We build welding aids in small series and sell them through dealers to shipyards, tank shops and steel fabricators. They ask for a rail-mounted carriage that moves a MIG/MAG torch steadily along straight seams in steel plate.

1. Volume is 200 sets a year, each a carriage with one track. A set should cost us at most 2,800 euros to make, with little money tied up in tooling.
2. The track is about 2 m long and gives at least 1.5 m of travel. Further tracks must join end to end without a break in the motion.
3. The track holds to mild steel plate from 5 mm thick, level or with the seam running up a wall, without drilling or welding. The plate may be at 100 °C.
4. Speed is adjustable from 10 to 200 cm/min. The carriage pulls 300 N continuously and stays where it is on a wall when power fails.
5. It carries 5 kg of torch and hose. Torch handles measure 16 to 22 mm, and their metal must be insulated from the carriage.
6. The torch adjusts by hand over at least 240 mm across the seam and 160 mm in height, and can be tilted.
7. Hoses of 15 to 38 mm are held so that a 50 N tug does not reach the torch.
8. One welder lifts the carriage on and off anywhere along the track, without tools, and can push it freely to the start. The carriage weighs at most 12 kg and the set 32 kg. The carrying handle takes 200 N.
9. Nothing on the set stands more than 450 mm above the plate.
10. It runs on 24 V DC, 66 W at most, through a 3-pin M16 plug. It switches the arc through a 4-pin size 14S receptacle.
11. Spatter and grinding dust must not stop it.

The designer's answer:

**What the seam and the wall ask**

1. **Load cases.** At the mass limits, the carriage and torch weigh (12 + 5) × 9.81 = 167 N. On a wall this leaves 133 N of the 300 N for hose drag and friction. The second case is the torch: 50 N far out to one side, which tries to tip the carriage off its track.

**A track that grips plate**

2. **Rack drive, not a friction wheel.** At a friction of 0.2, a wheel needs 1,500 N of pressure to pull 300 N, and spatter makes it slip. A steel rack of module 1.5 needs no pressure. It is screwed into a groove of the rail. The rail is 424 pitches long, 1,998 mm, so the teeth keep their pitch across two butted tracks. The rack is 0.6 mm shorter, so that the rails butt and not the racks.

3. **Extruded aluminium rail, 100 × 12 mm, with 45° vee edges.** It weighs about 6 kg. In steel the same section weighs about 17 kg, which breaks the 32 kg limit.

4. **Four switchable magnets.** Clamps need a plate edge in reach, and vacuum cups suffer on hot, dusty plate. The worst slip load is a climb at the motor's limit: 440 N of drive plus 175 N of track weight. At a friction of 0.2 each foot must pull 615 / 0.2 / 4 = 769 N. A 5 mm plate saturates at about 1.17 mWb over the foot's length. On soles of 11.2 × 110 mm that gives Φ²/(μ₀A) = 880 N. Wider soles would spread the same flux and pull less. The rotors are rated to 150 °C. On a wall a margin of 14% is too thin, so a safety chain, drawn tight to a fixed point above, hooks into a lug under the rail's upper end. At ten times the weight of set and torch, 3.3 kN, the lug's web of 7 × 16 mm sees about 100 MPa over its 36 mm opening. The chain is rated for 200 kg and comes in the box.

**Rollers that let go**

5. **Four hardened vee rollers, two sprung and two on a lever.** Fixed rollers on eccentrics would be cheaper, but they need resetting for each rail's width and a spanner to lift the carriage off. Here every roller hangs on a crank of 8 mm throw.
   - On the far side, a 113 N spring on a 30 mm arm gives 113 × 30 / 8 = 424 N per roller, with 1.1 mm of give either way.
   - On the near side, a link joins both cranks. One lever shuts them 15° past centre, so the rollers' thrust holds them shut.
   - Opened, the near rollers draw back 10 mm. The far rollers overlap the rail by up to 5.1 mm, so the carriage shifts sideways and upward along the 45° flanks, which also frees the near wipers, and comes off.

6. **Tipping sets the spring.** Swung fully outward, the torch hangs 152 mm beyond the upright and 577 mm from the rail's middle. Then 50 N × 527 mm / 100 mm = 264 N lifts the far side. A 45° vee stays seated while the lift is below the side pressure, and one far roller alone presses with 424 N.

**One motor, geared to hold**

7. **Brushed worm gearmotor, 70:1, with encoder.** A servo with a brake would also hold on a wall, but at a higher price; the worm locks itself. A spur pair of 22 and 44 teeth follows, then a 20-tooth pinion of 15 mm pitch radius.
   - Force: 300 N × 0.015 m = 4.5 N m at the pinion, about 2.3 N m at the gearmotor, which is rated at 2.9 N m.
   - Speed: 43 rpm / 2 × 94.2 mm = 203 cm/min. At 10 cm/min the motor still turns at 149 rpm, which the encoder can regulate.
   - Teeth: their pointed lower ends leave about 6 mm of the 8 mm face, on which 440 N gives about 150 MPa.
   - Shaft: the pinion overhangs two 6001 bearings. At the motor's limit the 10 mm shaft sees about 123 MPa at its key seat, and the lower bearing about 2 kN, the wheel's load included.

8. **The pinion lifts out.** A side lever raises it 10.7 mm, 2.7 mm clear of the rack, so the carriage rolls by hand. The teeth are pointed below to find the gaps, and a spring pulls the pinion back in. On a wall the carriage would run down with the pinion out, and drop with the roller lever open, so there it hangs from a retractable fall arrester, an accessory for wall work. This hooks into an M8 eye bolt in the housing's front wall, which points up on a wall, at the same end as the chain's lug. The bolt is rated for 140 kg; carriage and torch weigh 17 kg at most.

**Putting the torch on the seam**

9. **Toothed round bars with knobs.** Motorised slides would add mass and cost for a setting made once per seam. A 546 mm crossbar gives 270 mm and a 300 mm upright gives 180 mm. Fully out, the crossbar still fills its far bush; at 540 mm it would keep only 5.5 mm there. Both are 22 mm aluminium bars in dry polymer bushes. Fully out, the torch puts 50 N × 489 mm = 24 N m on the crossbar at its holder. Over the 880 mm³ left by groove and teeth that is 28 MPa. A 16 mm bar would bend 3.6 times as far.

10. **Torch and hose are held apart.** A hinged jaw presses the handle into a vee. Two phenolic bushes insulate the torch frame. The hose clamp stands on its own arm on the far side, so a tug goes into the control box's wall and not into the crossbar.

**Body, wiring and spatter**

11. **Milled aluminium, no castings.** At 200 a year a die for the chassis, housing and control box would break the tooling aim. Gripped at one end, the handle puts up to 200 N on one post, about 96 MPa where a screw's counterbore cuts the foot.

12. **Spatter.** Brass wipers run ahead of the rollers, a small shield screens a short piece of the rail's near edge, and the drive block closes off the gears above the pinion.

13. **Wiring.** Supply enters the housing's far wall and rises through a grommet to the controller. Its positive wire first passes a latching emergency stop button on the deck in front of the control box, since the power switch is a small rocker sunk in the box's wall. The motor cable leaves the box by a gland with a bend guard and enters the housing by an elbow. The motor's limit of 2.5 A takes 60 W, and the electronics about 3 W. The stop button and the power switch are in series, and either cuts both the drive and the arc relays.

**Making**

- Rail: extruded, drilled, ends milled to the rack's pitch.
- Rack: C45 flat bar, toothed and phosphated.
- Chassis, housing, control box, holders, clamp blocks and chain lug: milled 6061, anodised.
- Magnet blocks and drive block: milled S235, blackened.
- Rollers: 16MnCr5, turned, case hardened, ground.
- Shafts, cranks and gears: 42CrMo4, turned, milled and hobbed; pinion and motor gear induction hardened.
- Crank and spring arms, link, wipers, shield and panel: laser cut.
- Sleeves, rings and hubs: turned from free-cutting steel.
- Bought: gearmotor, bearings, polymer bushes, rotors, ball plungers, levers, knobs, switches, stop button, connectors, glands, buffers, eye bolt, safety chain.

**Assembly and service**

1. Fit rotors and switches to the magnets, then brackets, rail, chain lug and rack.
2. Press bushes and pins into the chassis. Fit cranks, link, arms, rollers and guards.
3. Screw on the gearmotor and the finished drive block, and hook in the three springs.
4. Fit out the housing with eye bolt, stop button, handle, control box, crossbar and panel, and close it on the chassis with four screws from below. Then fit the shield, the release hub and both levers from outside.
5. Lift the pinion, run the carriage onto the track and fit the two stop screws.
6. Add the upright, torch holder and hose clamp.

The panel lifts off with six screws on spare cable length. The crossbar's drag is set through a plugged hole in the chassis.

**Check against the brief**

1. Cost: not costed; the set must be priced against the 2,800 euros, and the die against the tooling aim, before release. Served by the worm gearmotor, hand knobs, and milling and laser cutting without dies; the rail needs an extrusion die.
2. Travel: met, 1,724 mm. Joining: met in pitch; the joint plate, which must keep the vees in line, comes with the further track and isn't in the model yet.
3. Hold: met by calculation, 880 N against 769 N a foot, on a wall only with the safety chain; to be tested on painted and scaled plate. The chain, like the arrester, needs a fixed point above; whether the yards have one without drilling or welding is still to be asked of the buyer. Heat: rotors met at 150 °C; switch seals to be tested.
4. Top speed: 203 cm/min at the motor's nominal speed, barely over the 200; to be tested at 300 N, and the spur pair must change if it falls short. Steadiness at 10 cm/min: to be tested. Pull: met, 300 N. Holding without power: to be tested under vibration.
5. Payload: rollers and crossbar hold it at full reach, with 264 N of lift against 424 N; the grip of the hand clamps is to be tested. Handle sizes: met, the vees close to 15.6 mm and take 22 mm at 24° of the jaw's 25°. Insulation: to be tested.
6. Adjustment across the seam: met, 270 mm, with tilt. Adjustment in height: missed over flat plate, where the upright's lower end touches down after 90 mm of its 180 mm travel. The crossbar must sit higher and the upright be shorter, by sizes still to be worked out within the 450 mm; this costs a taller holder. The knob on the upright's holder then comes up beside the carrying handle, which it must clear with the crossbar fully in, and the screw in the deck no longer reaches the crossbar's key, so both must be laid out anew.
7. Hose sizes: met, the strap shuts on 15 mm, and 38 mm needs 26.3 mm of its 27 mm lift. Tug: to be tested.
8. Lifting off and free rolling: met, on a wall only with the arrester. Carriage about 10 kg and set 28 to 29 kg with about 1 kg of chain, both estimates without the taller holder, to be weighed with it. Handle: met, 96 MPa against the 240 MPa proof stress of 6061-T6.
9. Height: met as drawn, 390 mm with the upright at its top; to be checked again with the higher crossbar.
10. Power: about 63 W of the 66 W, partly estimated; to be measured at the motor's current limit, which must be set lower if the total is over. Connectors: met, 3-pin M16 and 4-pin 14S.
11. Spatter and grinding dust: to be tested; the rack's gaps lie open, and need a brush ahead of the pinion if beads jam it.

There is no end switch. The controller stops on stall at the buffers, and the emergency stop button and the power switch cut the supply directly.

I have yet to draw the higher crossbar into the model that follows. It holds up its release, for the 160 mm.

design.py (build123d, millimetres) builds the pieces and their assembly, and ends with product, the parts list, where each made piece names the folder of its shop programs. Its other words: bodies: what moves as one, the first standing still; joins: how the copies of a body hold; joints: a tree, each at 0 in the pose drawn; stops: copies that meet at the end of a range; loops: pins that close a linkage; couples: gears, screws, belts and cables; followers: pushed along until they touch; springs: their two ends; cables: drawn only; order: each copy with the way it comes from, and how far; show: about six seconds of the product at work; stands: false if it is held, hung or bolted down; mounted: what a wall, door or bench holds; pushed: stays until it is moved on; yearly: how many are made in a year; spec: the ratings, loads, sizes and flows of such a product; turn: leaves its place by turning; drives: what moves each axis; tools: tool points with their payload. Part 1 of 4:

FILE: design.py
"""Rail-guided welding carriage on a 2 m magnetic track. The rail runs along Y, the crossbar along X."""
from functools import cache
from math import acos, asin, cos, degrees, pi, radians, sin, sqrt, tan
from typing import NamedTuple

from build123d import *


UP, DOWN, LEFT, RIGHT, FRONT, BACK = (0, 0, 1), (0, 0, -1), (-1, 0, 0), (1, 0, 0), (0, -1, 0), (0, 1, 0)
ON, UNDER = (Align.CENTER, Align.CENTER, Align.MIN), (Align.CENTER, Align.CENTER, Align.MAX)
PITCH = {3: 0.5, 4: 0.7, 5: 0.8, 6: 1, 8: 1.25, 12: 0.75, 16: 1.5}
CLEAR = {3: 3.4, 4: 4.5, 5: 5.5, 6: 6.6}
SINK = {4: 9, 5: 11.2, 6: 13.5}
PRESSURE_ANGLE, BACKLASH = 20, 0.12
EDGE, LEAD_IN = 0.8, 0.4  # chamfers of milled outlines and of fitted bores
RUN, SNUG = 0.04, 0.02  # taken off a shaft that runs, and off one that is only located
TIGHT = 0.01  # the seat of a bearing's outer ring is so much under the ring
PRESS = 0.02  # the hole that grips an m6 dowel pin is so much under it, and that of a bush one and a half times as much


class Holes(NamedTuple):
    """One line of a hole table: mouths on the face, the way they are drilled, and the depth of the full size."""
    name: str
    d: float
    at: list
    way: tuple
    depth: float
    kind: str = "clear"  # clear, tap, ream, or flat for a flat floor
    blind: bool = False
    sink: float = 0
    counterbore: tuple = (0, 0)

    @property
    def core(self):
        return round(self.d - PITCH[self.d], 1) if self.kind == "tap" else self.d


def polar(r, angle):
    return r * cos(radians(angle)), r * sin(radians(angle))


def beside(at, r, angle):
    return tuple(a + b for a, b in zip(at, polar(r, angle)))


def block(x0, x1, y0, y1, r):
    return [(x0, y0, r), (x1, y0, r), (x1, y1, r), (x0, y1, r)]


def steps(z, *rows, chamfer=0.5):
    """Turned outline (r, z) upward from z through rows of (diameter, length), with its outer corners chamfered."""
    points, sizes = [], [0, *(d for d, _ in rows), 0]
    for before, (d, length), after in zip(sizes, rows, sizes[2:]):
        low, high = (chamfer if (d - other) / 2 > chamfer + 0.3 and length > 3 * chamfer else 0 for other in (before, after))
        points += [(d / 2 - low, z)] * bool(low) + [(d / 2, z + low), (d / 2, z + length - high)] + [(d / 2 - high, z + length)] * bool(high)
        z += length
    return points


def hollow(z, *rows):
    """Turned bore (r, z) upward from z through rows of (diameter, length), with a lead-in at both mouths."""
    points = steps(z, *rows, chamfer=0)
    (r0, z0), (r1, z1) = points[0], points[-1]
    return [(r0 + LEAD_IN, z0), (r0, z0 + LEAD_IN), *points[1:-1], (r1, z1 - LEAD_IN), (r1 + LEAD_IN, z1)]


# ---------------------------------------------------------------- track
MODULE, RACK_TEETH, RACK_W, RACK_H, RACK_SEAT = 1.5, 424, 15, 12, 2  # teeth on the far side
RAIL_L, RAIL_W, RAIL_T, RAIL_LAND = RACK_TEETH * pi * MODULE, 100, 12, 2  # a whole number of pitches, so that the teeth run on over two butted rails
RAIL_VEE = (RAIL_T - RAIL_LAND) / 2
FOOT_PITCH, HOLE_X, END_HOLE_Y = 585, 30, RAIL_L / 2 - 24
MAGNET_L, MAGNET_W, MAGNET_H, ROTOR_D, ROTOR_BORE = 110, 50, 55, 38, 105
FLUX_SLOT_W, SOLE_SLOT_W, FLUX_SLOT_H = 12, 26, 6.5  # thin webs between the poles, and narrow soles that hold 880 N on 5 mm plate
BRACKET_L, BRACKET_W, BRACKET_T = 84, 46, 15
BRACKET_CORNERS = block(-BRACKET_L / 2, BRACKET_L / 2, -BRACKET_W / 2, BRACKET_W / 2, 4)
RAIL_Z = MAGNET_H + BRACKET_T
RAIL_TOP, VEE_Z = RAIL_Z + RAIL_T, RAIL_Z + RAIL_T / 2
FEET_Y = [k * FOOT_PITCH for k in (-1.5, -0.5, 0.5, 1.5)]
RACK_L, RACK_LINE_X, RACK_SCREW_PITCH = RAIL_L - 0.6, -3.2, 150  # the rack's end half teeth are thinned, so that it is the rails that butt
RACK_BACK = MODULE - RACK_W
RACK_SCREW_X = RACK_BACK + 5.8
RACK_SCREWS_Y = [(k - 6.5) * RACK_SCREW_PITCH for k in range(14)]
RAIL_CORNERS = [(s * x, s * z) for s in (1, -1) for x, z in (
    (RAIL_W / 2 - RAIL_VEE, -RAIL_T / 2), (RAIL_W / 2, -RAIL_LAND / 2), (RAIL_W / 2, RAIL_LAND / 2), (RAIL_W / 2 - RAIL_VEE, RAIL_T / 2))]
RAIL_SECTION = RAIL_CORNERS[:4] + [(RACK_LINE_X + x, RAIL_T / 2 - z) for x, z in (
    (MODULE + 0.3, 0), (MODULE + 0.3, RACK_SEAT), (RACK_BACK, RACK_SEAT), (RACK_BACK, 0))] + RAIL_CORNERS[4:]
RAIL_FOOT_HOLES = Holes("foot screws", CLEAR[6], [(x, k * FOOT_PITCH / 2, RAIL_T / 2) for k in range(-3, 4) for x in (-HOLE_X, HOLE_X)], DOWN, RAIL_T, counterbore=(11, 6.5))
# two end holes take the stop screws; to add a further track, all four take the joint plate that comes with it
RAIL_END_HOLES = Holes("joint plate and stop screws", 6, [(x, y, RAIL_T / 2) for x in (HOLE_X, -HOLE_X) for y in (-END_HOLE_Y, END_HOLE_Y)], DOWN, RAIL_T, "tap")
# on a wall the safety chain hooks into a lug under the rail's upper end
LUG_Y, LUG_L, LUG_W, LUG_H, LUG_GAP_W, LUG_GAP_H = -935, 80, 16, 18, 36, 11
LUG_CORNERS = block(-LUG_L / 2, LUG_L / 2, -LUG_W / 2, LUG_W / 2, 3)
LUG_HOLES = Holes("rail screws", 6, [(x, 0, 0) for x in (-HOLE_X, HOLE_X)], DOWN, LUG_H, "tap")
RAIL_LUG_HOLES = RAIL_FOOT_HOLES._replace(name="chain lug screws", at=[(x, LUG_Y, RAIL_T / 2) for x in (-HOLE_X, HOLE_X)])
RAIL_HOLES = [RAIL_FOOT_HOLES, RAIL_END_HOLES, RAIL_LUG_HOLES,
              Holes("rack screws", 4, [(RACK_LINE_X + RACK_SCREW_X, y, RAIL_T / 2 - RACK_SEAT) for y in RACK_SCREWS_Y], DOWN, RAIL_T - RACK_SEAT, "tap")]
RACK_HOLES = Holes("rack screws", CLEAR[4], [(RACK_SCREW_X, y, RACK_H) for y in RACK_SCREWS_Y], DOWN, RACK_H, sink=SINK[4])
POLE_SCREWS = [(-14, -17), (14, 17)]
SWITCH_L, SWITCH_HEX, SWITCH_HEX_H, SWITCH_TURN, TONGUE_W, TONGUE_H = 16, 17, 6, 100, 8, 5
SWITCH_PIN_AT, SWITCH_PIN_Y, SWITCH_SLOT_W, SWITCH_RING_AT = 10, 18, 4.2, 3.8
SWITCH_SLOT_R = SWITCH_PIN_Y - 2.05
SWITCH_OUTLINE = steps(-SWITCH_L - TONGUE_H, (30, TONGUE_H), (ROTOR_D - 0.1, SWITCH_L - SWITCH_RING_AT - 1.3), (34.6, 2.6), (ROTOR_D - 0.1, SWITCH_RING_AT - 1.3), (19.6, SWITCH_HEX_H), chamfer=0.3)
MAGNET_PIN_HOLE = Holes("stop pin", 4 - PRESS, [(SWITCH_PIN_AT - MAGNET_L / 2, SWITCH_PIN_Y, MAGNET_H)], DOWN, 41, "ream", True)
MAGNET_HOLES = [MAGNET_PIN_HOLE, Holes("bracket screws", 5, [(x, y, MAGNET_H) for x, y in POLE_SCREWS], DOWN, 8.5, "tap", True),
                Holes("rotor bore", ROTOR_D, [(-MAGNET_L / 2, 0, MAGNET_H / 2)], RIGHT, ROTOR_BORE, "ream", True)]
BRACKET_POLE_HOLES = Holes("magnet screws", CLEAR[5], [(x, y, BRACKET_T) for x, y in POLE_SCREWS], DOWN, BRACKET_T, counterbore=(9.5, 6))
BRACKET_HOLES = [BRACKET_POLE_HOLES, Holes("rail screws", 6, [(x, 0, BRACKET_T) for x in (-HOLE_X, HOLE_X)], DOWN, BRACKET_T, "tap")]

# ---------------------------------------------------------------- rollers
BODY_X0, BODY_X1, BODY_Y0, BODY_Y1, BODY_R = -84, 124, -125, 118, 6
CHASSIS_Z, CHASSIS_T = 94, 8
CHASSIS_TOP = CHASSIS_Z + CHASSIS_T
ROLLER_D, ROLLER_H, ROLLER_X, ROLLERS_Y = 36, 16, 64, (-92, 27)
ROLLER_Z, WHEELBASE = VEE_Z - ROLLER_H / 2, ROLLERS_Y[1] - ROLLERS_Y[0]
ROLLER_BEARING, SHAFT_BEARING = (8, 22, 7, 12.5), (12, 28, 8, 17.1)  # 608 and 6001: bore, outside, width, inner ring
SPACER_T = ROLLER_H - 2 * ROLLER_BEARING[2]
FLANK_R = ROLLER_X - RAIL_W / 2
FLANK_HALF = RAIL_LAND / 2 + ROLLER_D / 2 - FLANK_R
ROLLER_HALF = [(ROLLER_D / 2 - 0.5, ROLLER_H / 2), (ROLLER_D / 2, ROLLER_H / 2 - 0.5), (ROLLER_D / 2, FLANK_HALF), (FLANK_R, RAIL_LAND / 2), (FLANK_R - 0.6, RAIL_LAND / 2)]
ROLLER_OUTLINE = [(r, ROLLER_H / 2 - z) for r, z in ROLLER_HALF] + [(r, ROLLER_H / 2 + z) for r, z in ROLLER_HALF[::-1]]
ROLLER_SEAT = (ROLLER_BEARING[1] - TIGHT, ROLLER_BEARING[2])
ROLLER_BORE = hollow(0, ROLLER_SEAT, (19, SPACER_T), ROLLER_SEAT)
SPACER_OUTLINE, SPACER_BORE = steps(0, (12, SPACER_T), chamfer=0.2), steps(0, (8.1, SPACER_T), chamfer=0)
HUB_D, HUB_H, HUB_BOSS, BALL_D, BALL_THREAD = 24, 12, 1, 20, 7
LEVER_D, LEVER_L, LEVER_THREAD, LEVER_FLATS, LEVER_FLATS_L = 8, 61.5, 12, 6, 7
SLEEVE_OUTLINE, SLEEVE_BORE = steps(-HUB_H, (12, HUB_H), chamfer=0.3), steps(-HUB_H, (8.1, HUB_H), chamfer=0)
# Each roller hangs on a crank. The near two are shut by the lever, 15 degrees past centre; opened, they draw back 10, and the carriage lifts off.
THROW, CRANK_PAST, CRANK_SWING, CRANK_FLAT, CRANK_FLAT_ANGLE = 8, 15, 122, 3.2, 132
NEAR_CRANKS = [beside((-ROLLER_X, y), -THROW, -CRANK_PAST) for y in ROLLERS_Y]
FAR_CRANKS = [(ROLLER_X, y - THROW) for y in ROLLERS_Y]
LINK_Z, LINK_T, BUSH_FLANGE, BUSH_D, CRANK_WEB, CRANK_SQUARE, CRANK_ARM_T = CHASSIS_TOP + 0.6, 4, 5, 14, 4, 7, 5
BUSH_L, CRANK_ARM_Z, CRANK_LOW = LINK_Z + LINK_T - CHASSIS_Z, LINK_Z + LINK_T + 0.1, -BUSH_FLANGE - CRANK_WEB
BUSH_OUTLINE = steps(-BUSH_FLANGE, (18, BUSH_FLANGE), (BUSH_D + 1.5 * PRESS, BUSH_L), chamfer=0.4)
BUSH_BORE = hollow(-BUSH_FLANGE, (10.02, BUSH_FLANGE + BUSH_L))  # it closes by 0.02 when it is pressed in
CRANK_END, CRANK_TOP = ROLLER_Z - HUB_H + 0.6 - CHASSIS_Z, CRANK_ARM_Z + CRANK_ARM_T - 0.4 - CHASSIS_Z
CRANK_SHANK = [(14, CRANK_LOW), *steps(CRANK_LOW, (28, CRANK_WEB), (10 - RUN, CRANK_TOP + BUSH_FLANGE), chamfer=0.5)[2:]]
CRANK_JOURNAL = steps(CRANK_END, (8, ROLLER_H + HUB_H - 0.6), (11, CHASSIS_Z + CRANK_LOW - ROLLER_Z - ROLLER_H), chamfer=0.4)
CRANK_HOLES = [Holes("roller screw", 4, [(THROW, 0, CRANK_END)], UP, 8.5, "tap", True), Holes("arm screw", 4, [(0, 0, CRANK_TOP)], DOWN, 8.5, "tap", True)]
SQUARE_PILOT = Holes("pilot for the broach", CRANK_SQUARE - 0.2, [(0, 0, CRANK_ARM_T)], DOWN, CRANK_ARM_T)
# The link joins two arms that swing evenly about the cross direction, and so stay 28 degrees or more from their dead centre.
CRANK_ARM_L, CRANK_ARM_ANGLE, CRANK_ARM_HUB_R, CRANK_ARM_TIP_R, PIN_D = 14, -45, 7.5, 6, 6
CRANK_ARM_HOLES = [SQUARE_PILOT, Holes("crank pin", PIN_D - PRESS, [(*polar(CRANK_ARM_L, CRANK_ARM_ANGLE), CRANK_ARM_T)], DOWN, CRANK_ARM_T, "ream")]
LINK_SHUT = CRANK_ARM_ANGLE - CRANK_PAST
LINK_PIN, LINK_PIN_D, LINK_PIN_L, LINK_SLOT_W, LINK_DETENT = (13, 78), 8, 36, 8.4, (13, 36)  # both from the front crank's axis
LINK_PIN_AT, LINK_DETENT_AT = ((NEAR_CRANKS[0][0] + x, NEAR_CRANKS[0][1] + y) for x, y in (LINK_PIN, LINK_DETENT))
LINK_END = [(15, 14, 12), (6, -6, 5), (-6, -6, 5), (-6, 3, 4), (2, 8, 6), (2, 19, 6), (-9, 26, 4)]  # hollowed for the crank's bush
LINK_CORNERS = LINK_END[::-1] + [(x, WHEELBASE - y, r) for x, y, r in LINK_END]
# A ball plunger presses with 39 N into a hole at each end of the way: 13 N at the lever's ball, before friction and the rollers' load.
PLUNGER_D, PLUNGER_L, PLUNGER_BALL, PLUNGER_STROKE, PLUNGER_GAP, DETENT_D = 8, 16, 4.5, 1.5, 0.25, 3.8
DETENT_DEPTH = (PLUNGER_BALL - sqrt(PLUNGER_BALL ** 2 - DETENT_D ** 2)) / 2
LINK_HOLES = [Holes("crank pins", PIN_D + 0.05, [(0, y, LINK_T) for y in (0, WHEELBASE)], DOWN, LINK_T, "ream"),
              Holes("detents", DETENT_D, [(*beside(LINK_DETENT, -CRANK_ARM_L, LINK_SHUT + turn), LINK_T) for turn in (0, CRANK_SWING)], DOWN, LINK_T)]
# The far two cranks are sprung: 113 N on a 30 arm presses each roller to the rail with 420 N, and lets it give 1.1 either way. Nothing needs setting.
SPRING_ARM_L, SPRING_ARM_W, SPRING_STOP_AT, SPRING_STOP_HOLE, SPRING_ARM_ANGLES = 30, 18, 18, 11, (90, 0)
SPRING_SWING = 2 * degrees(asin((SPRING_STOP_HOLE - PIN_D) / 4 / SPRING_STOP_AT))
SPRING_ARM_HOLES = [SQUARE_PILOT, Holes("stop", SPRING_STOP_HOLE, [(SPRING_STOP_AT, 0, CRANK_ARM_T)], DOWN, CRANK_ARM_T),
                    Holes("spring pin", PIN_D - PRESS, [(SPRING_ARM_L, 0, CRANK_ARM_T)], DOWN, CRANK_ARM_T, "ream")]
ROLLER_SPRING, SPRING_SPAN, SPRING_PIN_L, SPRING_POST_L = {"wire": 2, "outer": 14, "active_coils": 10, "free_length": 54.2}, 60, 16, 28
PIN_NECK = 0.7  # of the pin's diameter; a spring's hook bears on the neck's far side
SPRING_HOOK = (PIN_NECK * PIN_D + ROLLER_SPRING["wire"]) / 2
ROLLER_SPRING_L = SPRING_SPAN + 2 * SPRING_HOOK
SPRING_Z = CRANK_ARM_Z + SPRING_PIN_L - PIN_D / 2
SPRING_STOPS, SPRING_PINS = ([beside(at, r, angle) for at, angle in zip(FAR_CRANKS, SPRING_ARM_ANGLES)] for r in (SPRING_STOP_AT, SPRING_ARM_L))
SPRING_POSTS = [beside(at, SPRING_SPAN, angle + 90) for at, angle in zip(SPRING_PINS, SPRING_ARM_ANGLES)]
HUB_OUTLINE, HUB_BORE = steps(-HUB_H, (HUB_D, HUB_H - HUB_BOSS), (12, HUB_BOSS), chamfer=0.3), hollow(-HUB_H, (8.05, HUB_H))
HUB_HOLE = Holes("lever", LEVER_D, [(HUB_D / 2, 0, -(HUB_H + HUB_BOSS) / 2)], LEFT, HUB_D / 2 - CRANK_FLAT + 0.2, "tap")
LEVER_OUTLINE = steps(0, (LEVER_D, LEVER_L), (3.8, 1.6), (5, BALL_THREAD))
GUARD_L, GUARD_W, GUARD_H, GUARD_R, GUARD_X, GUARD_SCREWS = 26, 8, 24, 2, 69, 8
GUARDS_AT = [(s * GUARD_X, y) for y in (BODY_Y0 + GUARD_W / 2, ROLLERS_Y[1] + 39) for s in (-1, 1)]
WIPER_T, WIPER_GAP, WIPER_SCREWS_Z = 2, 0.3, (-19.5, -12.5)
GUARD_HOLES = [Holes("screws", CLEAR[4], [(x, 0, -GUARD_H) for x in (-GUARD_SCREWS, GUARD_SCREWS)], UP, GUARD_H),
               Holes("wiper screws", 3, [(0, GUARD_W / 2, z) for z in WIPER_SCREWS_Z], FRONT, GUARD_W, "tap")]
WIPER_EDGE = [(x - GUARD_X, RAIL_W / 2 - x + VEE_Z + RAIL_LAND / 2 + WIPER_GAP - CHASSIS_Z) for x in (43, 56)]  # along the rail's upper flank
WIPER_CORNERS = [(*WIPER_EDGE[0], 1), (*WIPER_EDGE[1], 1), (5, WIPER_EDGE[1][1], 2), (5, -4, 2), (WIPER_EDGE[0][0], -4, 2)]
WIPER_HOLES = Holes("screws", CLEAR[3], [(0, z, WIPER_T) for z in WIPER_SCREWS_Z], DOWN, WIPER_T)
STOP_PINS_Y = (-112, 80)
BUFFER_BORE, BUFFER_D, BUFFER_H = 5.5, 24, 10  # a buffer is stretched over each stop pin, and takes the motor's momentum at the rail's end

# ---------------------------------------------------------------- drive
PINION_TEETH, WHEEL_TEETH, MOTOR_TEETH, MOTOR_ANGLE = 20, 44, 22, -130
PINION_R = MODULE * PINION_TEETH / 2
MESH_PLAY = 0.2  # the pinion stands so far off the rack's pitch line, for the tolerance of the extruded rail
DRIVE_X, DRIVE_Y = RACK_LINE_X + PINION_R + MESH_PLAY, 36
MOTOR_X, MOTOR_Y = beside((DRIVE_X, DRIVE_Y), MODULE * (WHEEL_TEETH + MOTOR_TEETH) / 2, MOTOR_ANGLE)
PINION_Z, PINION_FACE, PINION_HUB, GROOVE_TOP, GROOVE_W, PINION_H = RAIL_TOP + 2, 8, 25, 15, 4.2, 18
PINION_OUTLINE = steps(0, (2 * (PINION_R + MODULE), PINION_FACE), (PINION_HUB, GROOVE_TOP - GROOVE_W - PINION_FACE), (17, GROOVE_W), (PINION_HUB, PINION_H - GROOVE_TOP), chamfer=0)
PINION_BORE = hollow(0, (10, PINION_H))
POINT_FROM, POINT_TO, POINT_SLOPE = 9, 19, 0.45  # a vee cut that deepens outward along each gap points the teeth's lower ends
BEARING_Z, RING_T, WHEEL_FACE, COLLAR_H = 115, 3, 8, 2
TOWER_TOP = BEARING_Z + 2 * SHAFT_BEARING[2] + RING_T
WHEEL_Z = TOWER_TOP + RING_T
SHAFT_OUTLINE = steps(0, (10 - RUN, BEARING_Z - COLLAR_H - PINION_Z), (16, COLLAR_H), (12, TOWER_TOP - BEARING_Z), (12 - SNUG, RING_T + WHEEL_FACE), (11.5, 1.1), (12 - SNUG, 1.4), chamfer=0.4)
# DIN 6885 keys: width, length, middle along the shaft, floor of the seat, top of the hub's keyway
PINION_KEY, WHEEL_KEY = (3, 22, 14, 3.2, 6.4), (4, 8, WHEEL_Z + WHEEL_FACE / 2 - PINION_Z, 3.5, 7.8)
SLIDING_KEYWAY = PINION_KEY[0] + 0.05
INNER_RING_OUTLINE, INNER_RING_BORE = steps(0, (16, RING_T), chamfer=0.2), steps(0, (12.1, RING_T), chamfer=0)
OUTER_RING_OUTLINE, OUTER_RING_BORE = steps(0, (27.9, RING_T), chamfer=0.2), steps(0, (24, RING_T), chamfer=0)
WHEEL_OUTLINE, WHEEL_BORE = steps(0, (MODULE * (WHEEL_TEETH + 2), WHEEL_FACE), chamfer=0), hollow(0, (12, WHEEL_FACE))
MOTOR_GEAR_OUTLINE = steps(0, (MODULE * (MOTOR_TEETH + 2), WHEEL_FACE), chamfer=0)
# the gearmotor stands with its foot in a seat of the chassis; its worm has module 0.6 and lies 26 from the 70-tooth wheel's axis
GEARBOX_D, GEARBOX_H, GEARBOX_FOOT_D, GEARBOX_FOOT_H, WORM_OFFSET, MOTOR_SEAT = 52, 37, 44, 14, 26, 4
MOTOR_D, MOTOR_L, MOTOR_AXIS_Z, ENCODER_D, ENCODER_L = 52, 95, 24.5, 40, 14
MOTOR_Z = CHASSIS_TOP - MOTOR_SEAT
MOTOR_KEY = (*WHEEL_KEY[:2], WHEEL_Z + WHEEL_FACE / 2 - MOTOR_Z, *WHEEL_KEY[3:])
MOTOR_SCREWS = [(x, y) for x in (-12, 12) for y in (-12, 12)]
MOTOR_PLUG = (0, -WORM_OFFSET - 18, MOTOR_AXIS_Z)
TROUGH_W, TROUGH_H, RELIEF_W, RELIEF_H = 34, 6, 18, 1.5  # the motor's room in the chassis and under the deck
MOTOR_TROUGH, MOTOR_RELIEF = (block(MOTOR_X + GEARBOX_D / 2 - 2, MOTOR_X + GEARBOX_D / 2 + MOTOR_L + end, MOTOR_Y - WORM_OFFSET - w / 2, MOTOR_Y - WORM_OFFSET + w / 2, r)
                              for w, r, end in ((TROUGH_W, 4.1, 2), (RELIEF_W, 8.2, 4)))
RELEASE_Y, RELEASE_Z, ARM_L, ARM_T, ARM_X, RELEASE_SWING, RELEASE_LEVER = 57, 107.5, 22, 7, -13, 29, -43
ARM_DOWN = degrees(asin((RELEASE_Z - PINION_Z - GROOVE_TOP + 2) / ARM_L))
PINION_LIFT = ARM_L * (sin(radians(ARM_DOWN)) - sin(radians(ARM_DOWN - RELEASE_SWING)))
WELL_D, WELL_H, ARM_ROOM_W, ARM_ROOM_Y, ARM_ROOM_H, TAIL_ROOM_Y, TAIL_ROOM_H = 35, 11, 8.5, (27.5, 86), 13.5, 50, 23
BLOCK_H, NOSE_H, TOWER_D, BLOCK_X0, NOSE_X, NOSE_W, STOP_SLOT_W = 26, 16, 44, -26, -78, 16, 5
RELEASE_STOP_X, RETURN_X = -46, LINK_PIN_AT[0]
BLOCK_CORNERS = [(42, 13, 5), (42, 66, 5), (DRIVE_X, 66, 4.5), (DRIVE_X, 89, 3), (BLOCK_X0, 89, 3), (BLOCK_X0, RELEASE_Y + NOSE_W / 2, 4.5), (NOSE_X, RELEASE_Y + NOSE_W / 2, 2),
                 (NOSE_X, RELEASE_Y - NOSE_W / 2, 2), (BLOCK_X0, RELEASE_Y - NOSE_W / 2, 4.5), (BLOCK_X0, 25, 2), (-9, 25, 8.5), (4, 13, 5)]
BLOCK_SCREWS, BLOCK_DOWELS = [(-20, 35), (35, 20), (35, 59)], [(-19, 72), (37, 42)]
STOP_SLOT_L = 2 * ((CHASSIS_TOP + NOSE_H - RELEASE_Z) * tan(radians(RELEASE_SWING / 2)) + 2 / cos(radians(RELEASE_SWING / 2)))
BLOCK_SLOTS = [(RELEASE_STOP_X, STOP_SLOT_L), (RETURN_X, STOP_SLOT_L + 1)]
# A second ball plunger holds the shift arm's tail in or out, with 17 N at the lever's ball; between the two a spring pulls the pinion into the rack.
TAIL_L, TAIL_ANGLE, RETURN_PIN_D, RETURN_PIN_L = 20, 8, 4, 25
TAIL_DETENT_AT = beside((RELEASE_Y, RELEASE_Z), TAIL_L, TAIL_ANGLE)
RELEASE_SPRING, RETURN_AT = {"wire": 1.1, "outer": 11, "active_coils": 15, "free_length": 45.3}, beside((RELEASE_Y, RELEASE_Z), RETURN_PIN_L - 5.5, 90 + RELEASE_SWING / 2)
RETURN_SPAN = (LINK_PIN_AT[1] - (PIN_NECK * LINK_PIN_D + RELEASE_SPRING["wire"]) / 2, RETURN_AT[0] + (PIN_NECK * RETURN_PIN_D + RELEASE_SPRING["wire"]) / 2)
BLOCK_PLUNGER_HOLE = Holes("ball plunger", PLUNGER_D, [(DRIVE_X, TAIL_DETENT_AT[0], TAIL_DETENT_AT[1] - CHASSIS_TOP)], LEFT, DRIVE_X - ARM_X - ARM_ROOM_W, "tap")
BLOCK_KEEPERS = Holes("bearing keepers", 4, [(DRIVE_X + s * 17, DRIVE_Y, TOWER_TOP - CHASSIS_TOP) for s in (-1, 1)], DOWN, 9, "tap", True)
BLOCK_HOLES = [Holes("shaft passage", 24, [(DRIVE_X, DRIVE_Y, TOWER_TOP - CHASSIS_TOP)], DOWN, TOWER_TOP - CHASSIS_TOP),
               Holes("6001 bearing seat", SHAFT_BEARING[1] - TIGHT, [(DRIVE_X, DRIVE_Y, TOWER_TOP - CHASSIS_TOP)], DOWN, TOWER_TOP - BEARING_Z, "seat", True), BLOCK_KEEPERS,
               Holes("chassis screws", 5, [(x, y, 0) for x, y in BLOCK_SCREWS], UP, 9.5, "tap", True),
               Holes("dowels", 4, [(x, y, 0) for x, y in BLOCK_DOWELS], UP, 7, "ream", True),
               Holes("release shaft", 8, [(NOSE_X, RELEASE_Y, RELEASE_Z - CHASSIS_TOP)], RIGHT, ARM_X - NOSE_X, "ream"), BLOCK_PLUNGER_HOLE]
RELEASE_HUB_X, RELEASE_HUB_L, RELEASE_HUB_LEVER, RELEASE_FLAT_L = BODY_X0 - 0.6, 23, 16, 13
RELEASE_END = RELEASE_HUB_X - RELEASE_HUB_L + 0.5
RELEASE_OUTLINE = steps(RELEASE_END, (8 - RUN, ARM_X + ARM_T - RELEASE_END))
RELEASE_HOLES = [Holes(name, d - PRESS, [(*polar(4, angle - RELEASE_LEVER), z)], (*polar(-1, angle - RELEASE_LEVER), 0), 8, "ream") for name, d, angle, z in (
    ("stop pin", 4, 90 + RELEASE_SWING / 2, RELEASE_STOP_X), ("return pin", RETURN_PIN_D, 90 + RELEASE_SWING / 2, RETURN_X), ("arm pin", 3, 270 + ARM_DOWN, ARM_X + ARM_T / 2))]
ARM_HUB_R, ARM_TIP_R, TAIL_END = 7, 4, -TAIL_L - 4.5
ARM_CORNERS = [(ARM_L + ARM_TIP_R, -ARM_TIP_R, 3.5), (ARM_L + ARM_TIP_R, ARM_TIP_R, 3.5), (4, ARM_HUB_R, 10), (-6, ARM_HUB_R, 6), (-15, 11.5, 6),
               (TAIL_END, 11.5, 4.5), (TAIL_END, -ARM_HUB_R, 4), (4, -ARM_HUB_R, 10)]
ARM_HOLES = [Holes("release shaft", 8, [(0, 0, ARM_T)], DOWN, ARM_T, "ream"), Holes("shift pin", 4 - PRESS, [(ARM_L, 0, ARM_T)], DOWN, ARM_T, "ream"),
             Holes("detents", DETENT_D, [(*polar(TAIL_L, TAIL_ANGLE + turn - 180 - ARM_DOWN), ARM_T) for turn in (0, RELEASE_SWING)], DOWN, ARM_T),
             Holes("cross pin", 3, [(0, ARM_HUB_R, ARM_T / 2)], FRONT, 2 * ARM_HUB_R, "ream")]
RELEASE_HUB_OUTLINE, RELEASE_HUB_BORE = steps(-RELEASE_HUB_L, (HUB_D, RELEASE_HUB_L), chamfer=1), hollow(-RELEASE_HUB_L, (8, RELEASE_HUB_L))
RELEASE_HUB_HOLE = HUB_HOLE._replace(at=[(HUB_D / 2, 0, -RELEASE_HUB_LEVER)])

# ---------------------------------------------------------------- chassis and housing
WALL, DECK_Z, DECK_EDGE = 4, 152, 1.5
HOUSING_H = DECK_Z - CHASSIS_TOP
POSTS_FRONT, POSTS_BACK, POST_W, ROOM_R = (-34, 94), (70, -40), 16, 8.5
POSTS = [(x, BODY_Y0 + POST_W / 2) for x in POSTS_FRONT] + [(x, BODY_Y1 - POST_W / 2) for x in POSTS_BACK]
BODY_CORNERS = [(BODY_X0, BODY_Y0, BODY_R), (BODY_X1, BODY_Y0, BODY_R), (BODY_X1, BODY_Y1, BODY_R), (BODY_X0, BODY_Y1, BODY_R)]
HOUSING_ROOM = [corner for s, x0, x1, y, posts in ((1, BODY_X0, BODY_X1, BODY_Y0, POSTS_FRONT), (-1, BODY_X1, BODY_X0, BODY_Y1, POSTS_BACK)) for corner in (
    (x0 + s * WALL, y + s * WALL, ROOM_R),
    *((x + s * side * POST_W / 2, y + s * depth, r) for x in posts for side, depth, r in ((-1, WALL, ROOM_R), (-1, POST_W, 3), (1, POST_W, 3), (1, WALL, ROOM_R))),
    (x1 - s * WALL, y + s * WALL, ROOM_R))]
CHASSIS_HOUSING_HOLES = Holes("housing screws", CLEAR[5], [(x, y, 0) for x, y in POSTS], UP, CHASSIS_T, sink=SINK[5])
CHASSIS_BLOCK_HOLES = Holes("drive block screws", CLEAR[5], [(x, y, 0) for x, y in BLOCK_SCREWS], UP, CHASSIS_T, sink=SINK[5])
CHASSIS_MOTOR_HOLES = Holes("gearmotor screws", CLEAR[4], [(MOTOR_X + x, MOTOR_Y + y, 0) for x, y in MOTOR_SCREWS], UP, CHASSIS_T - MOTOR_SEAT, sink=SINK[4])
CHASSIS_HOLES = [CHASSIS_HOUSING_HOLES, CHASSIS_BLOCK_HOLES, CHASSIS_MOTOR_HOLES,
                 Holes("guard screws", 4, [(x + dx, y, 0) for x, y in GUARDS_AT for dx in (-GUARD_SCREWS, GUARD_SCREWS)], UP, CHASSIS_T, "tap"),
                 Holes("crank bushes", BUSH_D, [(x, y, 0) for x, y in NEAR_CRANKS + FAR_CRANKS], UP, CHASSIS_T, "ream"),
                 Holes("stop pins and spring posts", PIN_D - PRESS, [(x, y, 0) for x, y in [(HOLE_X, y) for y in STOP_PINS_Y] + SPRING_STOPS + SPRING_POSTS], UP, CHASSIS_T, "ream"),
                 Holes("link stop", LINK_PIN_D - PRESS, [(*LINK_PIN_AT, 0)], UP, CHASSIS_T, "ream"),
                 Holes("ball plunger", PLUNGER_D, [(*LINK_DETENT_AT, 0)], UP, CHASSIS_T, "tap"),
                 Holes("dowels", 4 - PRESS, [(x, y, 0) for x, y in BLOCK_DOWELS], UP, CHASSIS_T, "ream")]
SHIELD_Y, SHIELD_Z, SHIELD_L, SHIELD_H, SHIELD_T, SHIELD_SCREW_Z = -48, 72, 34, 44, 2, 37
SHIELD_CORNERS = block(-SHIELD_L / 2, SHIELD_L / 2, 0, SHIELD_H, 3)
SHIELD_HOLES = Holes("wall screws", CLEAR[4], [(x, SHIELD_SCREW_Z, SHIELD_T) for x in (-10, 10)], DOWN, SHIELD_T)
HANDLE_Y, HANDLE_Z, HANDLE_POST_T, HANDLE_FOOT, HANDLE_EYE, HANDLE_D = (-113, 14), 116, 12, 11, (-38, 90), 14  # the bar stands 32 clear of the control box
HANDLE_SCREWS_Z = (8, 25)
HANDLE_CORNERS = [(0, 0, 1), (0, 38, 8), (-8, 69, 20), (-37, 103, 8.5), (-51, 91, 8.5), (-21, 56, 12), (-HANDLE_FOOT, 32, 12), (-HANDLE_FOOT, 0, 2)]
# over the crank arms the near wall has a boss for each handle post
BOSS_Z, FRONT_BOSS_Y, FRONT_BOSS_X = HANDLE_Z + 1 - CHASSIS_TOP, HANDLE_Y[0] + POST_W / 2, POSTS_FRONT[0] + POST_W / 2
UPPER_ROOM = [(BODY_X0 + WALL, FRONT_BOSS_Y, ROOM_R), (FRONT_BOSS_X, FRONT_BOSS_Y, 3), *HOUSING_ROOM[4:],
              *((BODY_X0 + depth, HANDLE_Y[1] + side * POST_W / 2, r) for side, depth, r in ((1, WALL, ROOM_R), (1, POST_W, 3), (-1, POST_W, 3), (-1, WALL, ROOM_R)))]
HANDLE_EYE_HOLE = Holes("bar screw", CLEAR[5], [(*HANDLE_EYE, HANDLE_POST_T / 2)], DOWN, HANDLE_POST_T)
HANDLE_WALL_HOLES = Holes("wall screws", CLEAR[5], [(-HANDLE_FOOT, z, 0) for z in HANDLE_SCREWS_Z], RIGHT, HANDLE_FOOT, counterbore=(9, 5.5))
HANDLE_POST_HOLES = [HANDLE_EYE_HOLE, HANDLE_WALL_HOLES]
HANDLE_L = HANDLE_Y[1] - HANDLE_Y[0] - HANDLE_POST_T
HANDLE_OUTLINE = steps(0, (HANDLE_D, HANDLE_L))
HANDLE_HOLES = [Holes("post screw", 5, [(0, 0, z)], way, 10, "tap", True) for z, way in ((0, UP), (HANDLE_L, DOWN))]

# ---------------------------------------------------------------- crossbar and upright
BAR_D, CROSSBAR_L, UPRIGHT_L, BAR_Y, BAR_Z = 22, 546, 300, 94, 168
FEED_X, CROSS_RANGE, LIFT_RANGE = 12, (-143, 127), (-175, 5)  # the key's groove stops the crossbar while its end is still in the far bush
UPRIGHT_X, UPRIGHT_Y, UPRIGHT_Z, UPRIGHT_RING_Z = -282, 61, 85, 316
FEED_MODULE, FEED_TEETH, FEED_FACE = 1, 17, 14
BAR_LINE = BAR_D / 2 - FEED_MODULE
FEED_OFFSET = BAR_LINE + FEED_MODULE * FEED_TEETH / 2
KEY_W, KEY_L, KEY_SEAT, KEY_X = 6, 18, 3, -44
KEYWAY_TO = BAR_D / 2 + KEY_SEAT + 0.3  # the upright's key has room behind it, so that its set screw alone sets the drag
SLIDE_BUSH_D, SLIDE_BUSH_L, BAR_ROOM = 24, 10, BAR_D + 0.5  # each bar runs in two dry polymer bushes, and clear of its holder between them
BUSH_GROOVE_Z, BUSH_GROOVE_W, BUSH_GROOVE_D = 13.5, 4.2, 18  # a set screw in this groove keeps the feed bush
HOLDER_L, HOLDER_W, BAR_COVER, BULGE_W, BULGE_Y, LOCK_X = 200, 36, 20, 40, 37, 82
HOLDER_LOW = DECK_Z - BAR_Z
HOLDER_SCREWS = [(x, y) for x in (-LOCK_X, LOCK_X) for y in (-14, 14)]
HOLDER_CORNERS = [(-HOLDER_L / 2, -HOLDER_W / 2, 2), (HOLDER_L / 2, -HOLDER_W / 2, 2), (HOLDER_L / 2, HOLDER_W / 2, 2), (BULGE_W / 2, HOLDER_W / 2, 8.5),
                  (BULGE_W / 2, BULGE_Y, 8), (-BULGE_W / 2, BULGE_Y, 8), (-BULGE_W / 2, HOLDER_W / 2, 8.5), (-HOLDER_L / 2, HOLDER_W / 2, 2)]
HOLDER_LOCK_HOLES = Holes("lock levers", 6, [(x, 0, BAR_COVER) for x in (-LOCK_X, LOCK_X)], DOWN, BAR_COVER - BAR_D / 2 + 1, "tap")
HOLDER_HOLES = [Holes("pinion journal", 8, [(0, FEED_OFFSET, BAR_COVER)], DOWN, BAR_COVER - HOLDER_LOW, "ream"),
                Holes("pinion room and bush seat", 20, [(0, FEED_OFFSET, BAR_COVER)], DOWN, BAR_COVER + FEED_FACE / 2, "seat", True), HOLDER_LOCK_HOLES,
                Holes("deck screws", 5, [(x, y, HOLDER_LOW) for x, y in HOLDER_SCREWS], UP, 9.5, "tap", True),
                *(Holes("slide bush", SLIDE_BUSH_D, [(-way[0] * HOLDER_L / 2, 0, 0)], way, SLIDE_BUSH_L, "seat", True) for way in (RIGHT, LEFT)),
                Holes("bush screw", 4, [(0, BULGE_Y, BUSH_GROOVE_Z)], FRONT, BULGE_Y - FEED_OFFSET - BUSH_GROOVE_D / 2, "tap"),
                Holes("crossbar bore", BAR_ROOM, [(-HOLDER_L / 2, 0, 0)], RIGHT, HOLDER_L)]
KEY_SCREW_AT = (FEED_X + KEY_X, BAR_Y)
ACCESS_HOLE = Holes("plug under the key screw", 6, [(*KEY_SCREW_AT, 0)], UP, CHASSIS_T, "tap")  # the crossbar's drag is set through it
CARRIER_X0, CARRIER_X1, CARRIER_Y1, CARRIER_LOW, SOCKET_L, CARRIER_LEVER_X = -22, 33, 49, -20, 39, 5
CARRIER_CORNERS = [(CARRIER_X0, -BAR_COVER, 2), (CARRIER_X1, -BAR_COVER, 2), (CARRIER_X1, CARRIER_Y1, 2), (CARRIER_X0, CARRIER_Y1, 2)]
CARRIER_HOLES = [Holes("upright bore", BAR_ROOM, [(0, 0, BAR_COVER)], DOWN, BAR_COVER - CARRIER_LOW),
                 *(Holes("slide bush", SLIDE_BUSH_D, [(0, 0, z)], way, SLIDE_BUSH_L, "seat", True) for z, way in ((BAR_COVER, DOWN), (CARRIER_LOW, UP))),
                 Holes("bush screw", 4, [(FEED_OFFSET, -BUSH_GROOVE_Z, CARRIER_LOW)], UP, -CARRIER_LOW - BUSH_GROOVE_D / 2, "tap"),
                 Holes("crossbar lever", 6, [(CARRIER_LEVER_X, BAR_Y - UPRIGHT_Y, BAR_COVER)], DOWN, BAR_COVER - BAR_D / 2 + 1, "tap"),
                 Holes("crossbar socket", BAR_D, [(CARRIER_X1, BAR_Y - UPRIGHT_Y, 0)], LEFT, SOCKET_L, "seat", True),
                 Holes("pinion journal", 8, [(FEED_OFFSET, -BAR_COVER, 0)], BACK, BAR_COVER + FEED_FACE + 1, "ream", True),
                 Holes("pinion room and bush seat", 20, [(FEED_OFFSET, -BAR_COVER, 0)], BACK, BAR_COVER + FEED_FACE / 2, "seat", True),
                 Holes("lock lever", 6, [(0, -BAR_COVER, 0)], BACK, BAR_COVER - BAR_D / 2 + 1, "tap"),
                 Holes("key screw", 4, [(0, CARRIER_Y1, 0)], FRONT, CARRIER_Y1 - BAR_D / 2 - KEY_SEAT, "tap", counterbore=(5, 27.5))]
CROSSBAR_X = UPRIGHT_X + CARRIER_X1 - SOCKET_L
CROSSBAR_OUTLINE = steps(0, (BAR_D - RUN, CROSSBAR_L), chamfer=1.5)
UPRIGHT_RING = UPRIGHT_RING_Z - UPRIGHT_Z
UPRIGHT_OUTLINE = steps(0, (BAR_D - RUN, UPRIGHT_RING), (BAR_D - 1, 2), (BAR_D - RUN, UPRIGHT_L - UPRIGHT_RING - 2), chamfer=1.5)
CROSSBAR_FLAT_AT, CROSSBAR_FLAT_W, CROSSBAR_FLAT = UPRIGHT_X + CARRIER_LEVER_X - CROSSBAR_X, 10, BAR_D / 2 - 1
CROSSBAR_HOLE = Holes("way to the upright's key screw", 5, [(BAR_D / 2, 0, UPRIGHT_X - CROSSBAR_X)], LEFT, BAR_D)


def bar_cuts(pinion, key, travel):
    """Tooth gaps, and the middle and length of the key groove, of a bar that makes this travel."""
    pitch = pi * FEED_MODULE
    gaps = [pinion + k * pitch for k in range(round(-travel[1] / pitch) - 4, round(-travel[0] / pitch) + 5)]
    return gaps, key - sum(travel) / 2, KEY_L + travel[1] - travel[0]


CROSSBAR_CUTS = bar_cuts(FEED_X - CROSSBAR_X, FEED_X + KEY_X - CROSSBAR_X, CROSS_RANGE)
UPRIGHT_CUTS = bar_cuts(BAR_Z - UPRIGHT_Z, BAR_Z - UPRIGHT_Z, LIFT_RANGE)
BUSH_TOP, KNOB_D, KNOB_H, FEED_END, FEED_FLAT, FEED_FLAT_L = 31, 50, 32, 51, 4, 18
KNOB_Z = BUSH_TOP + 0.5
FEED_OUTLINE = steps(-FEED_FACE, (8 - RUN, FEED_FACE / 2), (FEED_MODULE * (FEED_TEETH + 2), FEED_FACE), (10 - RUN, FEED_END - FEED_FACE / 2), chamfer=1)
BUSH_LOW = FEED_FACE / 2 + 0.2
FEED_BUSH_OUTLINE = steps(BUSH_LOW, (20 - RUN, BUSH_GROOVE_Z - BUSH_GROOVE_W / 2 - BUSH_LOW), (BUSH_GROOVE_D, BUSH_GROOVE_W),
                          (20 - RUN, BAR_COVER - BUSH_GROOVE_Z - BUSH_GROOVE_W / 2), (22, BUSH_TOP - BAR_COVER), chamfer=0.3)
FEED_BUSH_BORE = hollow(BUSH_LOW, (10, BUSH_TOP - BUSH_LOW))
KEY_HOLE = Holes("dimple for the backing screw", 4.1, [(0, 0, 2 * KEY_SEAT)], DOWN, 2, "flat", True)

# ---------------------------------------------------------------- torch holder
CLAMP_H, SLIT, ROD_D, ROD_Y, ROD_Z = 28, 1.5, 16, 101, 126
CLAMP_W, CLAMP_Y0, CLAMP_SCREW_Y, ROD_SCREW_Y = 30, -30, -21, 15
CLAMP_ROD_Y = ROD_Y - UPRIGHT_Y
CLAMP_Y1 = CLAMP_ROD_Y + ROD_SCREW_Y + 8


def slit_screw(name, at, way, thick):
    """The clearance hole before a slit and the thread behind it."""
    return [Holes(name + ", thread", 6, [at], way, thick, "tap"), Holes(name + ", clearance", CLEAR[6], [at], way, thick / 2, "flat", True)]


CLAMP_CORNERS = block(-CLAMP_W / 2, CLAMP_W / 2, CLAMP_Y0, CLAMP_Y1, 4)
CLAMP_HOLES = [Holes("upright bore", BAR_D, [(0, 0, CLAMP_H / 2)], DOWN, CLAMP_H, "ream"), Holes("rod bore", ROD_D, [(-CLAMP_W / 2, CLAMP_ROD_Y, 0)], RIGHT, CLAMP_W, "ream"),
               *slit_screw("upright lever", (-CLAMP_W / 2, CLAMP_SCREW_Y, 0), RIGHT, CLAMP_W),
               *slit_screw("rod lever", (0, CLAMP_ROD_Y + ROD_SCREW_Y, -CLAMP_H / 2), UP, CLAMP_H)]
SWIVEL_X, HEAD_X0, HEAD_X1, HEAD_W, STUB_D, SMALL_SCREW_X = -396, -21, 36, 20, 14, -13.5
SPIGOT_D, SPIGOT_L, ROD_L = 12, 18, 110
INSULATOR_D, INSULATOR_FLANGE, INSULATOR_L = 17, 2, HEAD_W / 2 + 2.1  # two phenolic bushes, butted in the head, keep the welding voltage from the carriage
INSULATOR_OUTLINE = steps(-INSULATOR_L, (22, INSULATOR_FLANGE), (INSULATOR_D - RUN, INSULATOR_L - INSULATOR_FLANGE), chamfer=0.3)
INSULATOR_BORE = hollow(-INSULATOR_L, (STUB_D, INSULATOR_L))
HEAD_CORNERS = block(HEAD_X0, HEAD_X1, -HEAD_W / 2, HEAD_W / 2, 3)
HEAD_HOLES = [Holes("swivel bore", INSULATOR_D, [(0, -HEAD_W / 2, 0)], BACK, HEAD_W, "ream"), Holes("rod spigot", SPIGOT_D, [(HEAD_X1, 0, 0)], LEFT, SPIGOT_L + 1, "ream", True),
              Holes("cross pin", 4, [(HEAD_X1 - SPIGOT_L / 2, -HEAD_W / 2, 0)], BACK, HEAD_W, "ream"), *slit_screw("swivel lever", (SMALL_SCREW_X, 0, CLAMP_H / 2), DOWN, CLAMP_H)]
ROD_OUTLINE = steps(-SPIGOT_L, (SPIGOT_D - SNUG, SPIGOT_L), (ROD_D - RUN, ROD_L))
SPIGOT_PIN_HOLE = Holes("cross pin", 4 - PRESS, [(SPIGOT_D / 2, 0, -SPIGOT_L / 2)], LEFT, SPIGOT_D, "ream")
ROD_HOLES = [Holes("stop screw", 6, [(0, 0, ROD_L)], DOWN, 10, "tap", True), SPIGOT_PIN_HOLE]
FRAME_BACK, FRAME_FACE, FRAME_X0, TORCH_X, VEE_Y, VEE_SLOPE = -HEAD_W / 2, -24, -22, 5, -17, tan(radians(30))
HINGE, HINGE_R, TONGUE_T, STUB_END = (26, -30), 5.5, 12, FRAME_BACK + 2 * INSULATOR_L - 0.4
FORK_T = TONGUE_T + 0.2
JAW_X0, JAW_FRONT, JAW_VEE_Y, JAW_TIP_R, JAW_SWING, JAW_FORKS = -26, -44, -35, 8, 25, (-9, 19)
TORCH_STUD_X, TORCH_STUD_L, TORCH_KNOB_D, TORCH_KNOB_H, TORCH_KNOB_NOSE = -14, 60, 36, 14, 3
FRAME_X1, VEE_HALF = HINGE[0] + HINGE_R, (VEE_Y - FRAME_FACE) / VEE_SLOPE
FRAME_CORNERS = [(FRAME_X0, FRAME_BACK, 2), (FRAME_X0, FRAME_FACE, 2), (TORCH_X - VEE_HALF, FRAME_FACE, 1), (TORCH_X, VEE_Y, 3.2), (TORCH_X + VEE_HALF, FRAME_FACE, 0.5),
                 (HINGE[0] - HINGE_R, FRAME_FACE, 3.1), (HINGE[0] - HINGE_R, HINGE[1] - HINGE_R, HINGE_R - 0.1), (FRAME_X1, HINGE[1] - HINGE_R, HINGE_R - 0.1), (FRAME_X1, FRAME_BACK, 3)]
FRAME_HOLES = [Holes("hinge pin", 5 - PRESS, [(*HINGE, TONGUE_T / 2)], DOWN, TONGUE_T, "ream"), Holes("stud", 6, [(TORCH_STUD_X, FRAME_BACK, 0)], FRONT, FRAME_BACK - FRAME_FACE, "tap"),
               Holes("keeper screw", 6, [(0, STUB_END, 0)], FRONT, 10, "tap", True)]
JAW_EYE_Y = HINGE[1] + HINGE_R - 0.1

JAW_CORNERS = [(JAW_X0, FRAME_FACE, 2), (JAW_X0, JAW_FRONT, JAW_TIP_R), (FRAME_X1, JAW_FRONT, 8), (FRAME_X1, JAW_EYE_Y, HINGE_R - 0.1),
               (TORCH_X + (JAW_EYE_Y - JAW_VEE_Y) / VEE_SLOPE, JAW_EYE_Y, 2), (TORCH_X, JAW_VEE_Y, 3.2), (TORCH_X - (FRAME_FACE - JAW_VEE_Y) / VEE_SLOPE, FRAME_FACE, 2)]
JAW_HOLE = Holes("hinge pin", 5.05, [(*HINGE, CLAMP_H / 2)], DOWN, CLAMP_H, "ream")
JAW_TIP = (JAW_X0 + JAW_TIP_R - HINGE[0], JAW_FRONT + JAW_TIP_R - HINGE[1])
KNOB_TRAVEL = JAW_TIP[1] - JAW_TIP[0] * sin(radians(JAW_SWING)) - JAW_TIP[1] * cos(radians(JAW_SWING))
TORCH_KNOB_OUTLINE = steps(0, (15, TORCH_KNOB_NOSE), (TORCH_KNOB_D, TORCH_KNOB_H), chamfer=1.2)
TORCH_KNOB_HOLE = Holes("stud", 6, [(0, 0, TORCH_KNOB_NOSE + TORCH_KNOB_H)], DOWN, TORCH_KNOB_NOSE + TORCH_KNOB_H, "tap")

# ---------------------------------------------------------------- cable anchor
ANCHOR_ARM, ANCHOR_ARM_L, ANCHOR_ARM_Y, ANCHOR_X, ANCHOR_Y, ANCHOR_Z = 20, 69, 39, 182, -70, 168
ANCHOR_ROD_D, ANCHOR_ROD_L, ANCHOR_POST_D, ANCHOR_POST_L, ANCHOR_POST_X, WING_X = 14, 140, 18, 114, 24, 39.5
ANCHOR_SCREWS = [(-5, -3), (5, 3)]
ANCHOR_ARM_CORNERS = block(0, ANCHOR_ARM_L, -ANCHOR_ARM / 2, ANCHOR_ARM / 2, 1)
ANCHOR_ARM_HOLES = [Holes("cross pin", 4, [(ANCHOR_X - BODY_X1, (SPIGOT_L - ANCHOR_ARM) / 2, ANCHOR_ARM / 2)], DOWN, ANCHOR_ARM, "ream"),
                    Holes("rod spigot", SPIGOT_D, [(ANCHOR_X - BODY_X1, -ANCHOR_ARM / 2, 0)], BACK, ANCHOR_ARM, "ream"),
                    Holes("wall screws", 5, [(0, y, z) for y, z in ANCHOR_SCREWS], RIGHT, 11.5, "tap", True)]
ANCHOR_ROD_OUTLINE = steps(-SPIGOT_L, (SPIGOT_D - SNUG, SPIGOT_L), (ANCHOR_ROD_D - RUN, ANCHOR_ROD_L))
ANCHOR_X1 = WING_X + 6.5
ANCHOR_CORNERS = block(HEAD_X0, ANCHOR_X1, -CLAMP_W / 2, CLAMP_W / 2, 2)
ANCHOR_HOLES = [Holes("rod bore", ANCHOR_ROD_D, [(0, -CLAMP_W / 2, 0)], BACK, CLAMP_W, "ream"), Holes("post bore", ANCHOR_POST_D, [(ANCHOR_POST_X, 0, CLAMP_H / 2)], DOWN, CLAMP_H, "ream"),
                *slit_screw("rod lever", (SMALL_SCREW_X, 0, -CLAMP_H / 2), UP, CLAMP_H), *slit_screw("post screw", (WING_X, -CLAMP_W / 2, 0), BACK, CLAMP_W)]
ANCHOR_POST_OUTLINE = steps(-ANCHOR_POST_L, (ANCHOR_POST_D - RUN, ANCHOR_POST_L))
ANCHOR_POST_HOLE = Holes("saddle screw", 6, [(0, 0, 0)], DOWN, 12, "tap", True)
STRAP_T, STRAP_W, STRAP_HALF, STRAP_R, STUD_X, STUD_L, STUD_HEAD, SADDLE_T = 3, 36, 40, 3, 31, 45, 3.5, 6
STRAP_RUN, STRAP_ANGLE, STRAP_LIFT = 22, 38, 27  # shut on the flat saddle, the strap's vee holds a hose of 15; lifted, one of 38
STRAP_CORNERS = block(-STRAP_HALF, STRAP_HALF, -STRAP_W / 2, STRAP_W / 2, 6)
STRAP_LINE = [(-STRAP_HALF, 0), (-STRAP_RUN, 0), (0, STRAP_RUN * tan(radians(STRAP_ANGLE))), (STRAP_RUN, 0), (STRAP_HALF, 0)]  # the middle of the sheet
SADDLE_HOLES = [Holes("post screw", CLEAR[6], [(0, 0, SADDLE_T)], DOWN, SADDLE_T, sink=SINK[6]), Holes("studs", 5, [(x, 0, SADDLE_T) for x in (-STUD_X, STUD_X)], DOWN, SADDLE_T, "tap")]
STRAP_HOLES = Holes("studs", CLEAR[5], [(x, 0, STRAP_T / 2) for x in (-STUD_X, STUD_X)], DOWN, STRAP_T)

# ---------------------------------------------------------------- control box
BOX_Y0, BOX_Y1, BOX_H, BOX_R, BOX_FLOOR, BOX_RIGHT_WALL, BOX_POST, BOX_ROOM_R = -25, BAR_Y - HOLDER_W / 2, 44, 4, 3, 6, 15, 5.4
PANEL_T, WINDOW_T, BOARD_T = 2, 1.5, 1.6
GASKET_T, REBATE_W, REBATE_H, SIDE_POST, ENCODER_SEAL = 1.5, 2.5, 1, 6, (6.7, 16, 5)  # the panel lands on the rim, and squeezes both foam seals by a third
BOX_X, PANEL_Z = (BODY_X0 + BODY_X1) / 2, DECK_Z + BOX_H
PANEL_TOP = PANEL_Z + PANEL_T
BOX_CORNERS = block(BODY_X0, BODY_X1, BOX_Y0, BOX_Y1, BOX_R)


def box_room(grown=0):
    """The inside of the control box, with a post in each corner and in the middle of each long wall."""
    with BuildSketch() as sketch:
        x0, x1, y0, y1 = BODY_X0 + WALL, BODY_X1 - BOX_RIGHT_WALL, BOX_Y0 + WALL, BOX_Y1 - WALL
        a, b, c, d, r = BODY_X0 + BOX_POST, BODY_X1 - BOX_POST, BOX_Y0 + BOX_POST, BOX_Y1 - BOX_POST, BOX_ROOM_R
        post = [(-4 - SIDE_POST, 0, r), (-4, SIDE_POST, 3), (4, SIDE_POST, 3), (4 + SIDE_POST, 0, r)]
        add(rounded([(a, y0, r), *((BOX_X + x, y0 + y, k) for x, y, k in post), (b, y0, r), (b, c, 3), (x1, c, r), (x1, d, r), (b, d, 3),
                     (b, y1, r), *((BOX_X - x, y1 - y, k) for x, y, k in post), (a, y1, r), (a, d, 3), (x0, d, r), (x0, c, r), (a, c, 3)]))
        if grown:
            offset(amount=grown)
    return sketch.sketch


BOX_SCREWS = [(x, y) for x in (BODY_X0 + 9, BODY_X1 - 9) for y in (BOX_Y0 + 9, BOX_Y1 - 9)]
PANEL_SCREWS = [(x, y) for x in (BODY_X0 + 4.5, BOX_X, BODY_X1 - 4.5) for y in (BOX_Y0 + 4.5, BOX_Y1 - 4.5)]
SOCKET_Z, ARC_X, GLAND_X, ARC_SCREW_PITCH = 22, -12, 97, 23
# the supply socket is in the housing's far wall, where its plug is clear of the anchor; its wires rise through a grommet in the deck
SUPPLY_Y, SUPPLY_Z, GROMMET_AT, GROMMET_HOLE, GROMMET_D = 92, 126, (106, 18), 12, 15
# the switch snaps into a wall of 2, and a driver reaches the anchor arm's screws through its opening
ROCKER_Y, ROCKER_Z, ROCKER_CUT, ROCKER_RECESS, ROCKER_SUNK = ANCHOR_ARM_Y, ANCHOR_Z - DECK_Z, (19.2, 12.9, 1.1), (25, 19, 3.2), 2
DISPLAY_AT, DISPLAY_CUT, WINDOW_LAP, SPEED_AT, TOGGLES_AT = (-17, 57), (34, 15), 3, (-18, 26), [(-44, -4), (10, -4)]
CONTROLLER_AT, CONTROLLER_SIZE, CONTROLLER_POSTS = (25, 34), (140, 62), 10
DISPLAY_BOARD_AT, DISPLAY_BOARD_SIZE, DISPLAY_POSTS = (-20, 40), (64, 58), 12
CONTROLLER_Z, DISPLAY_Z = DECK_Z + CONTROLLER_POSTS, PANEL_TOP - DISPLAY_POSTS - BOARD_T
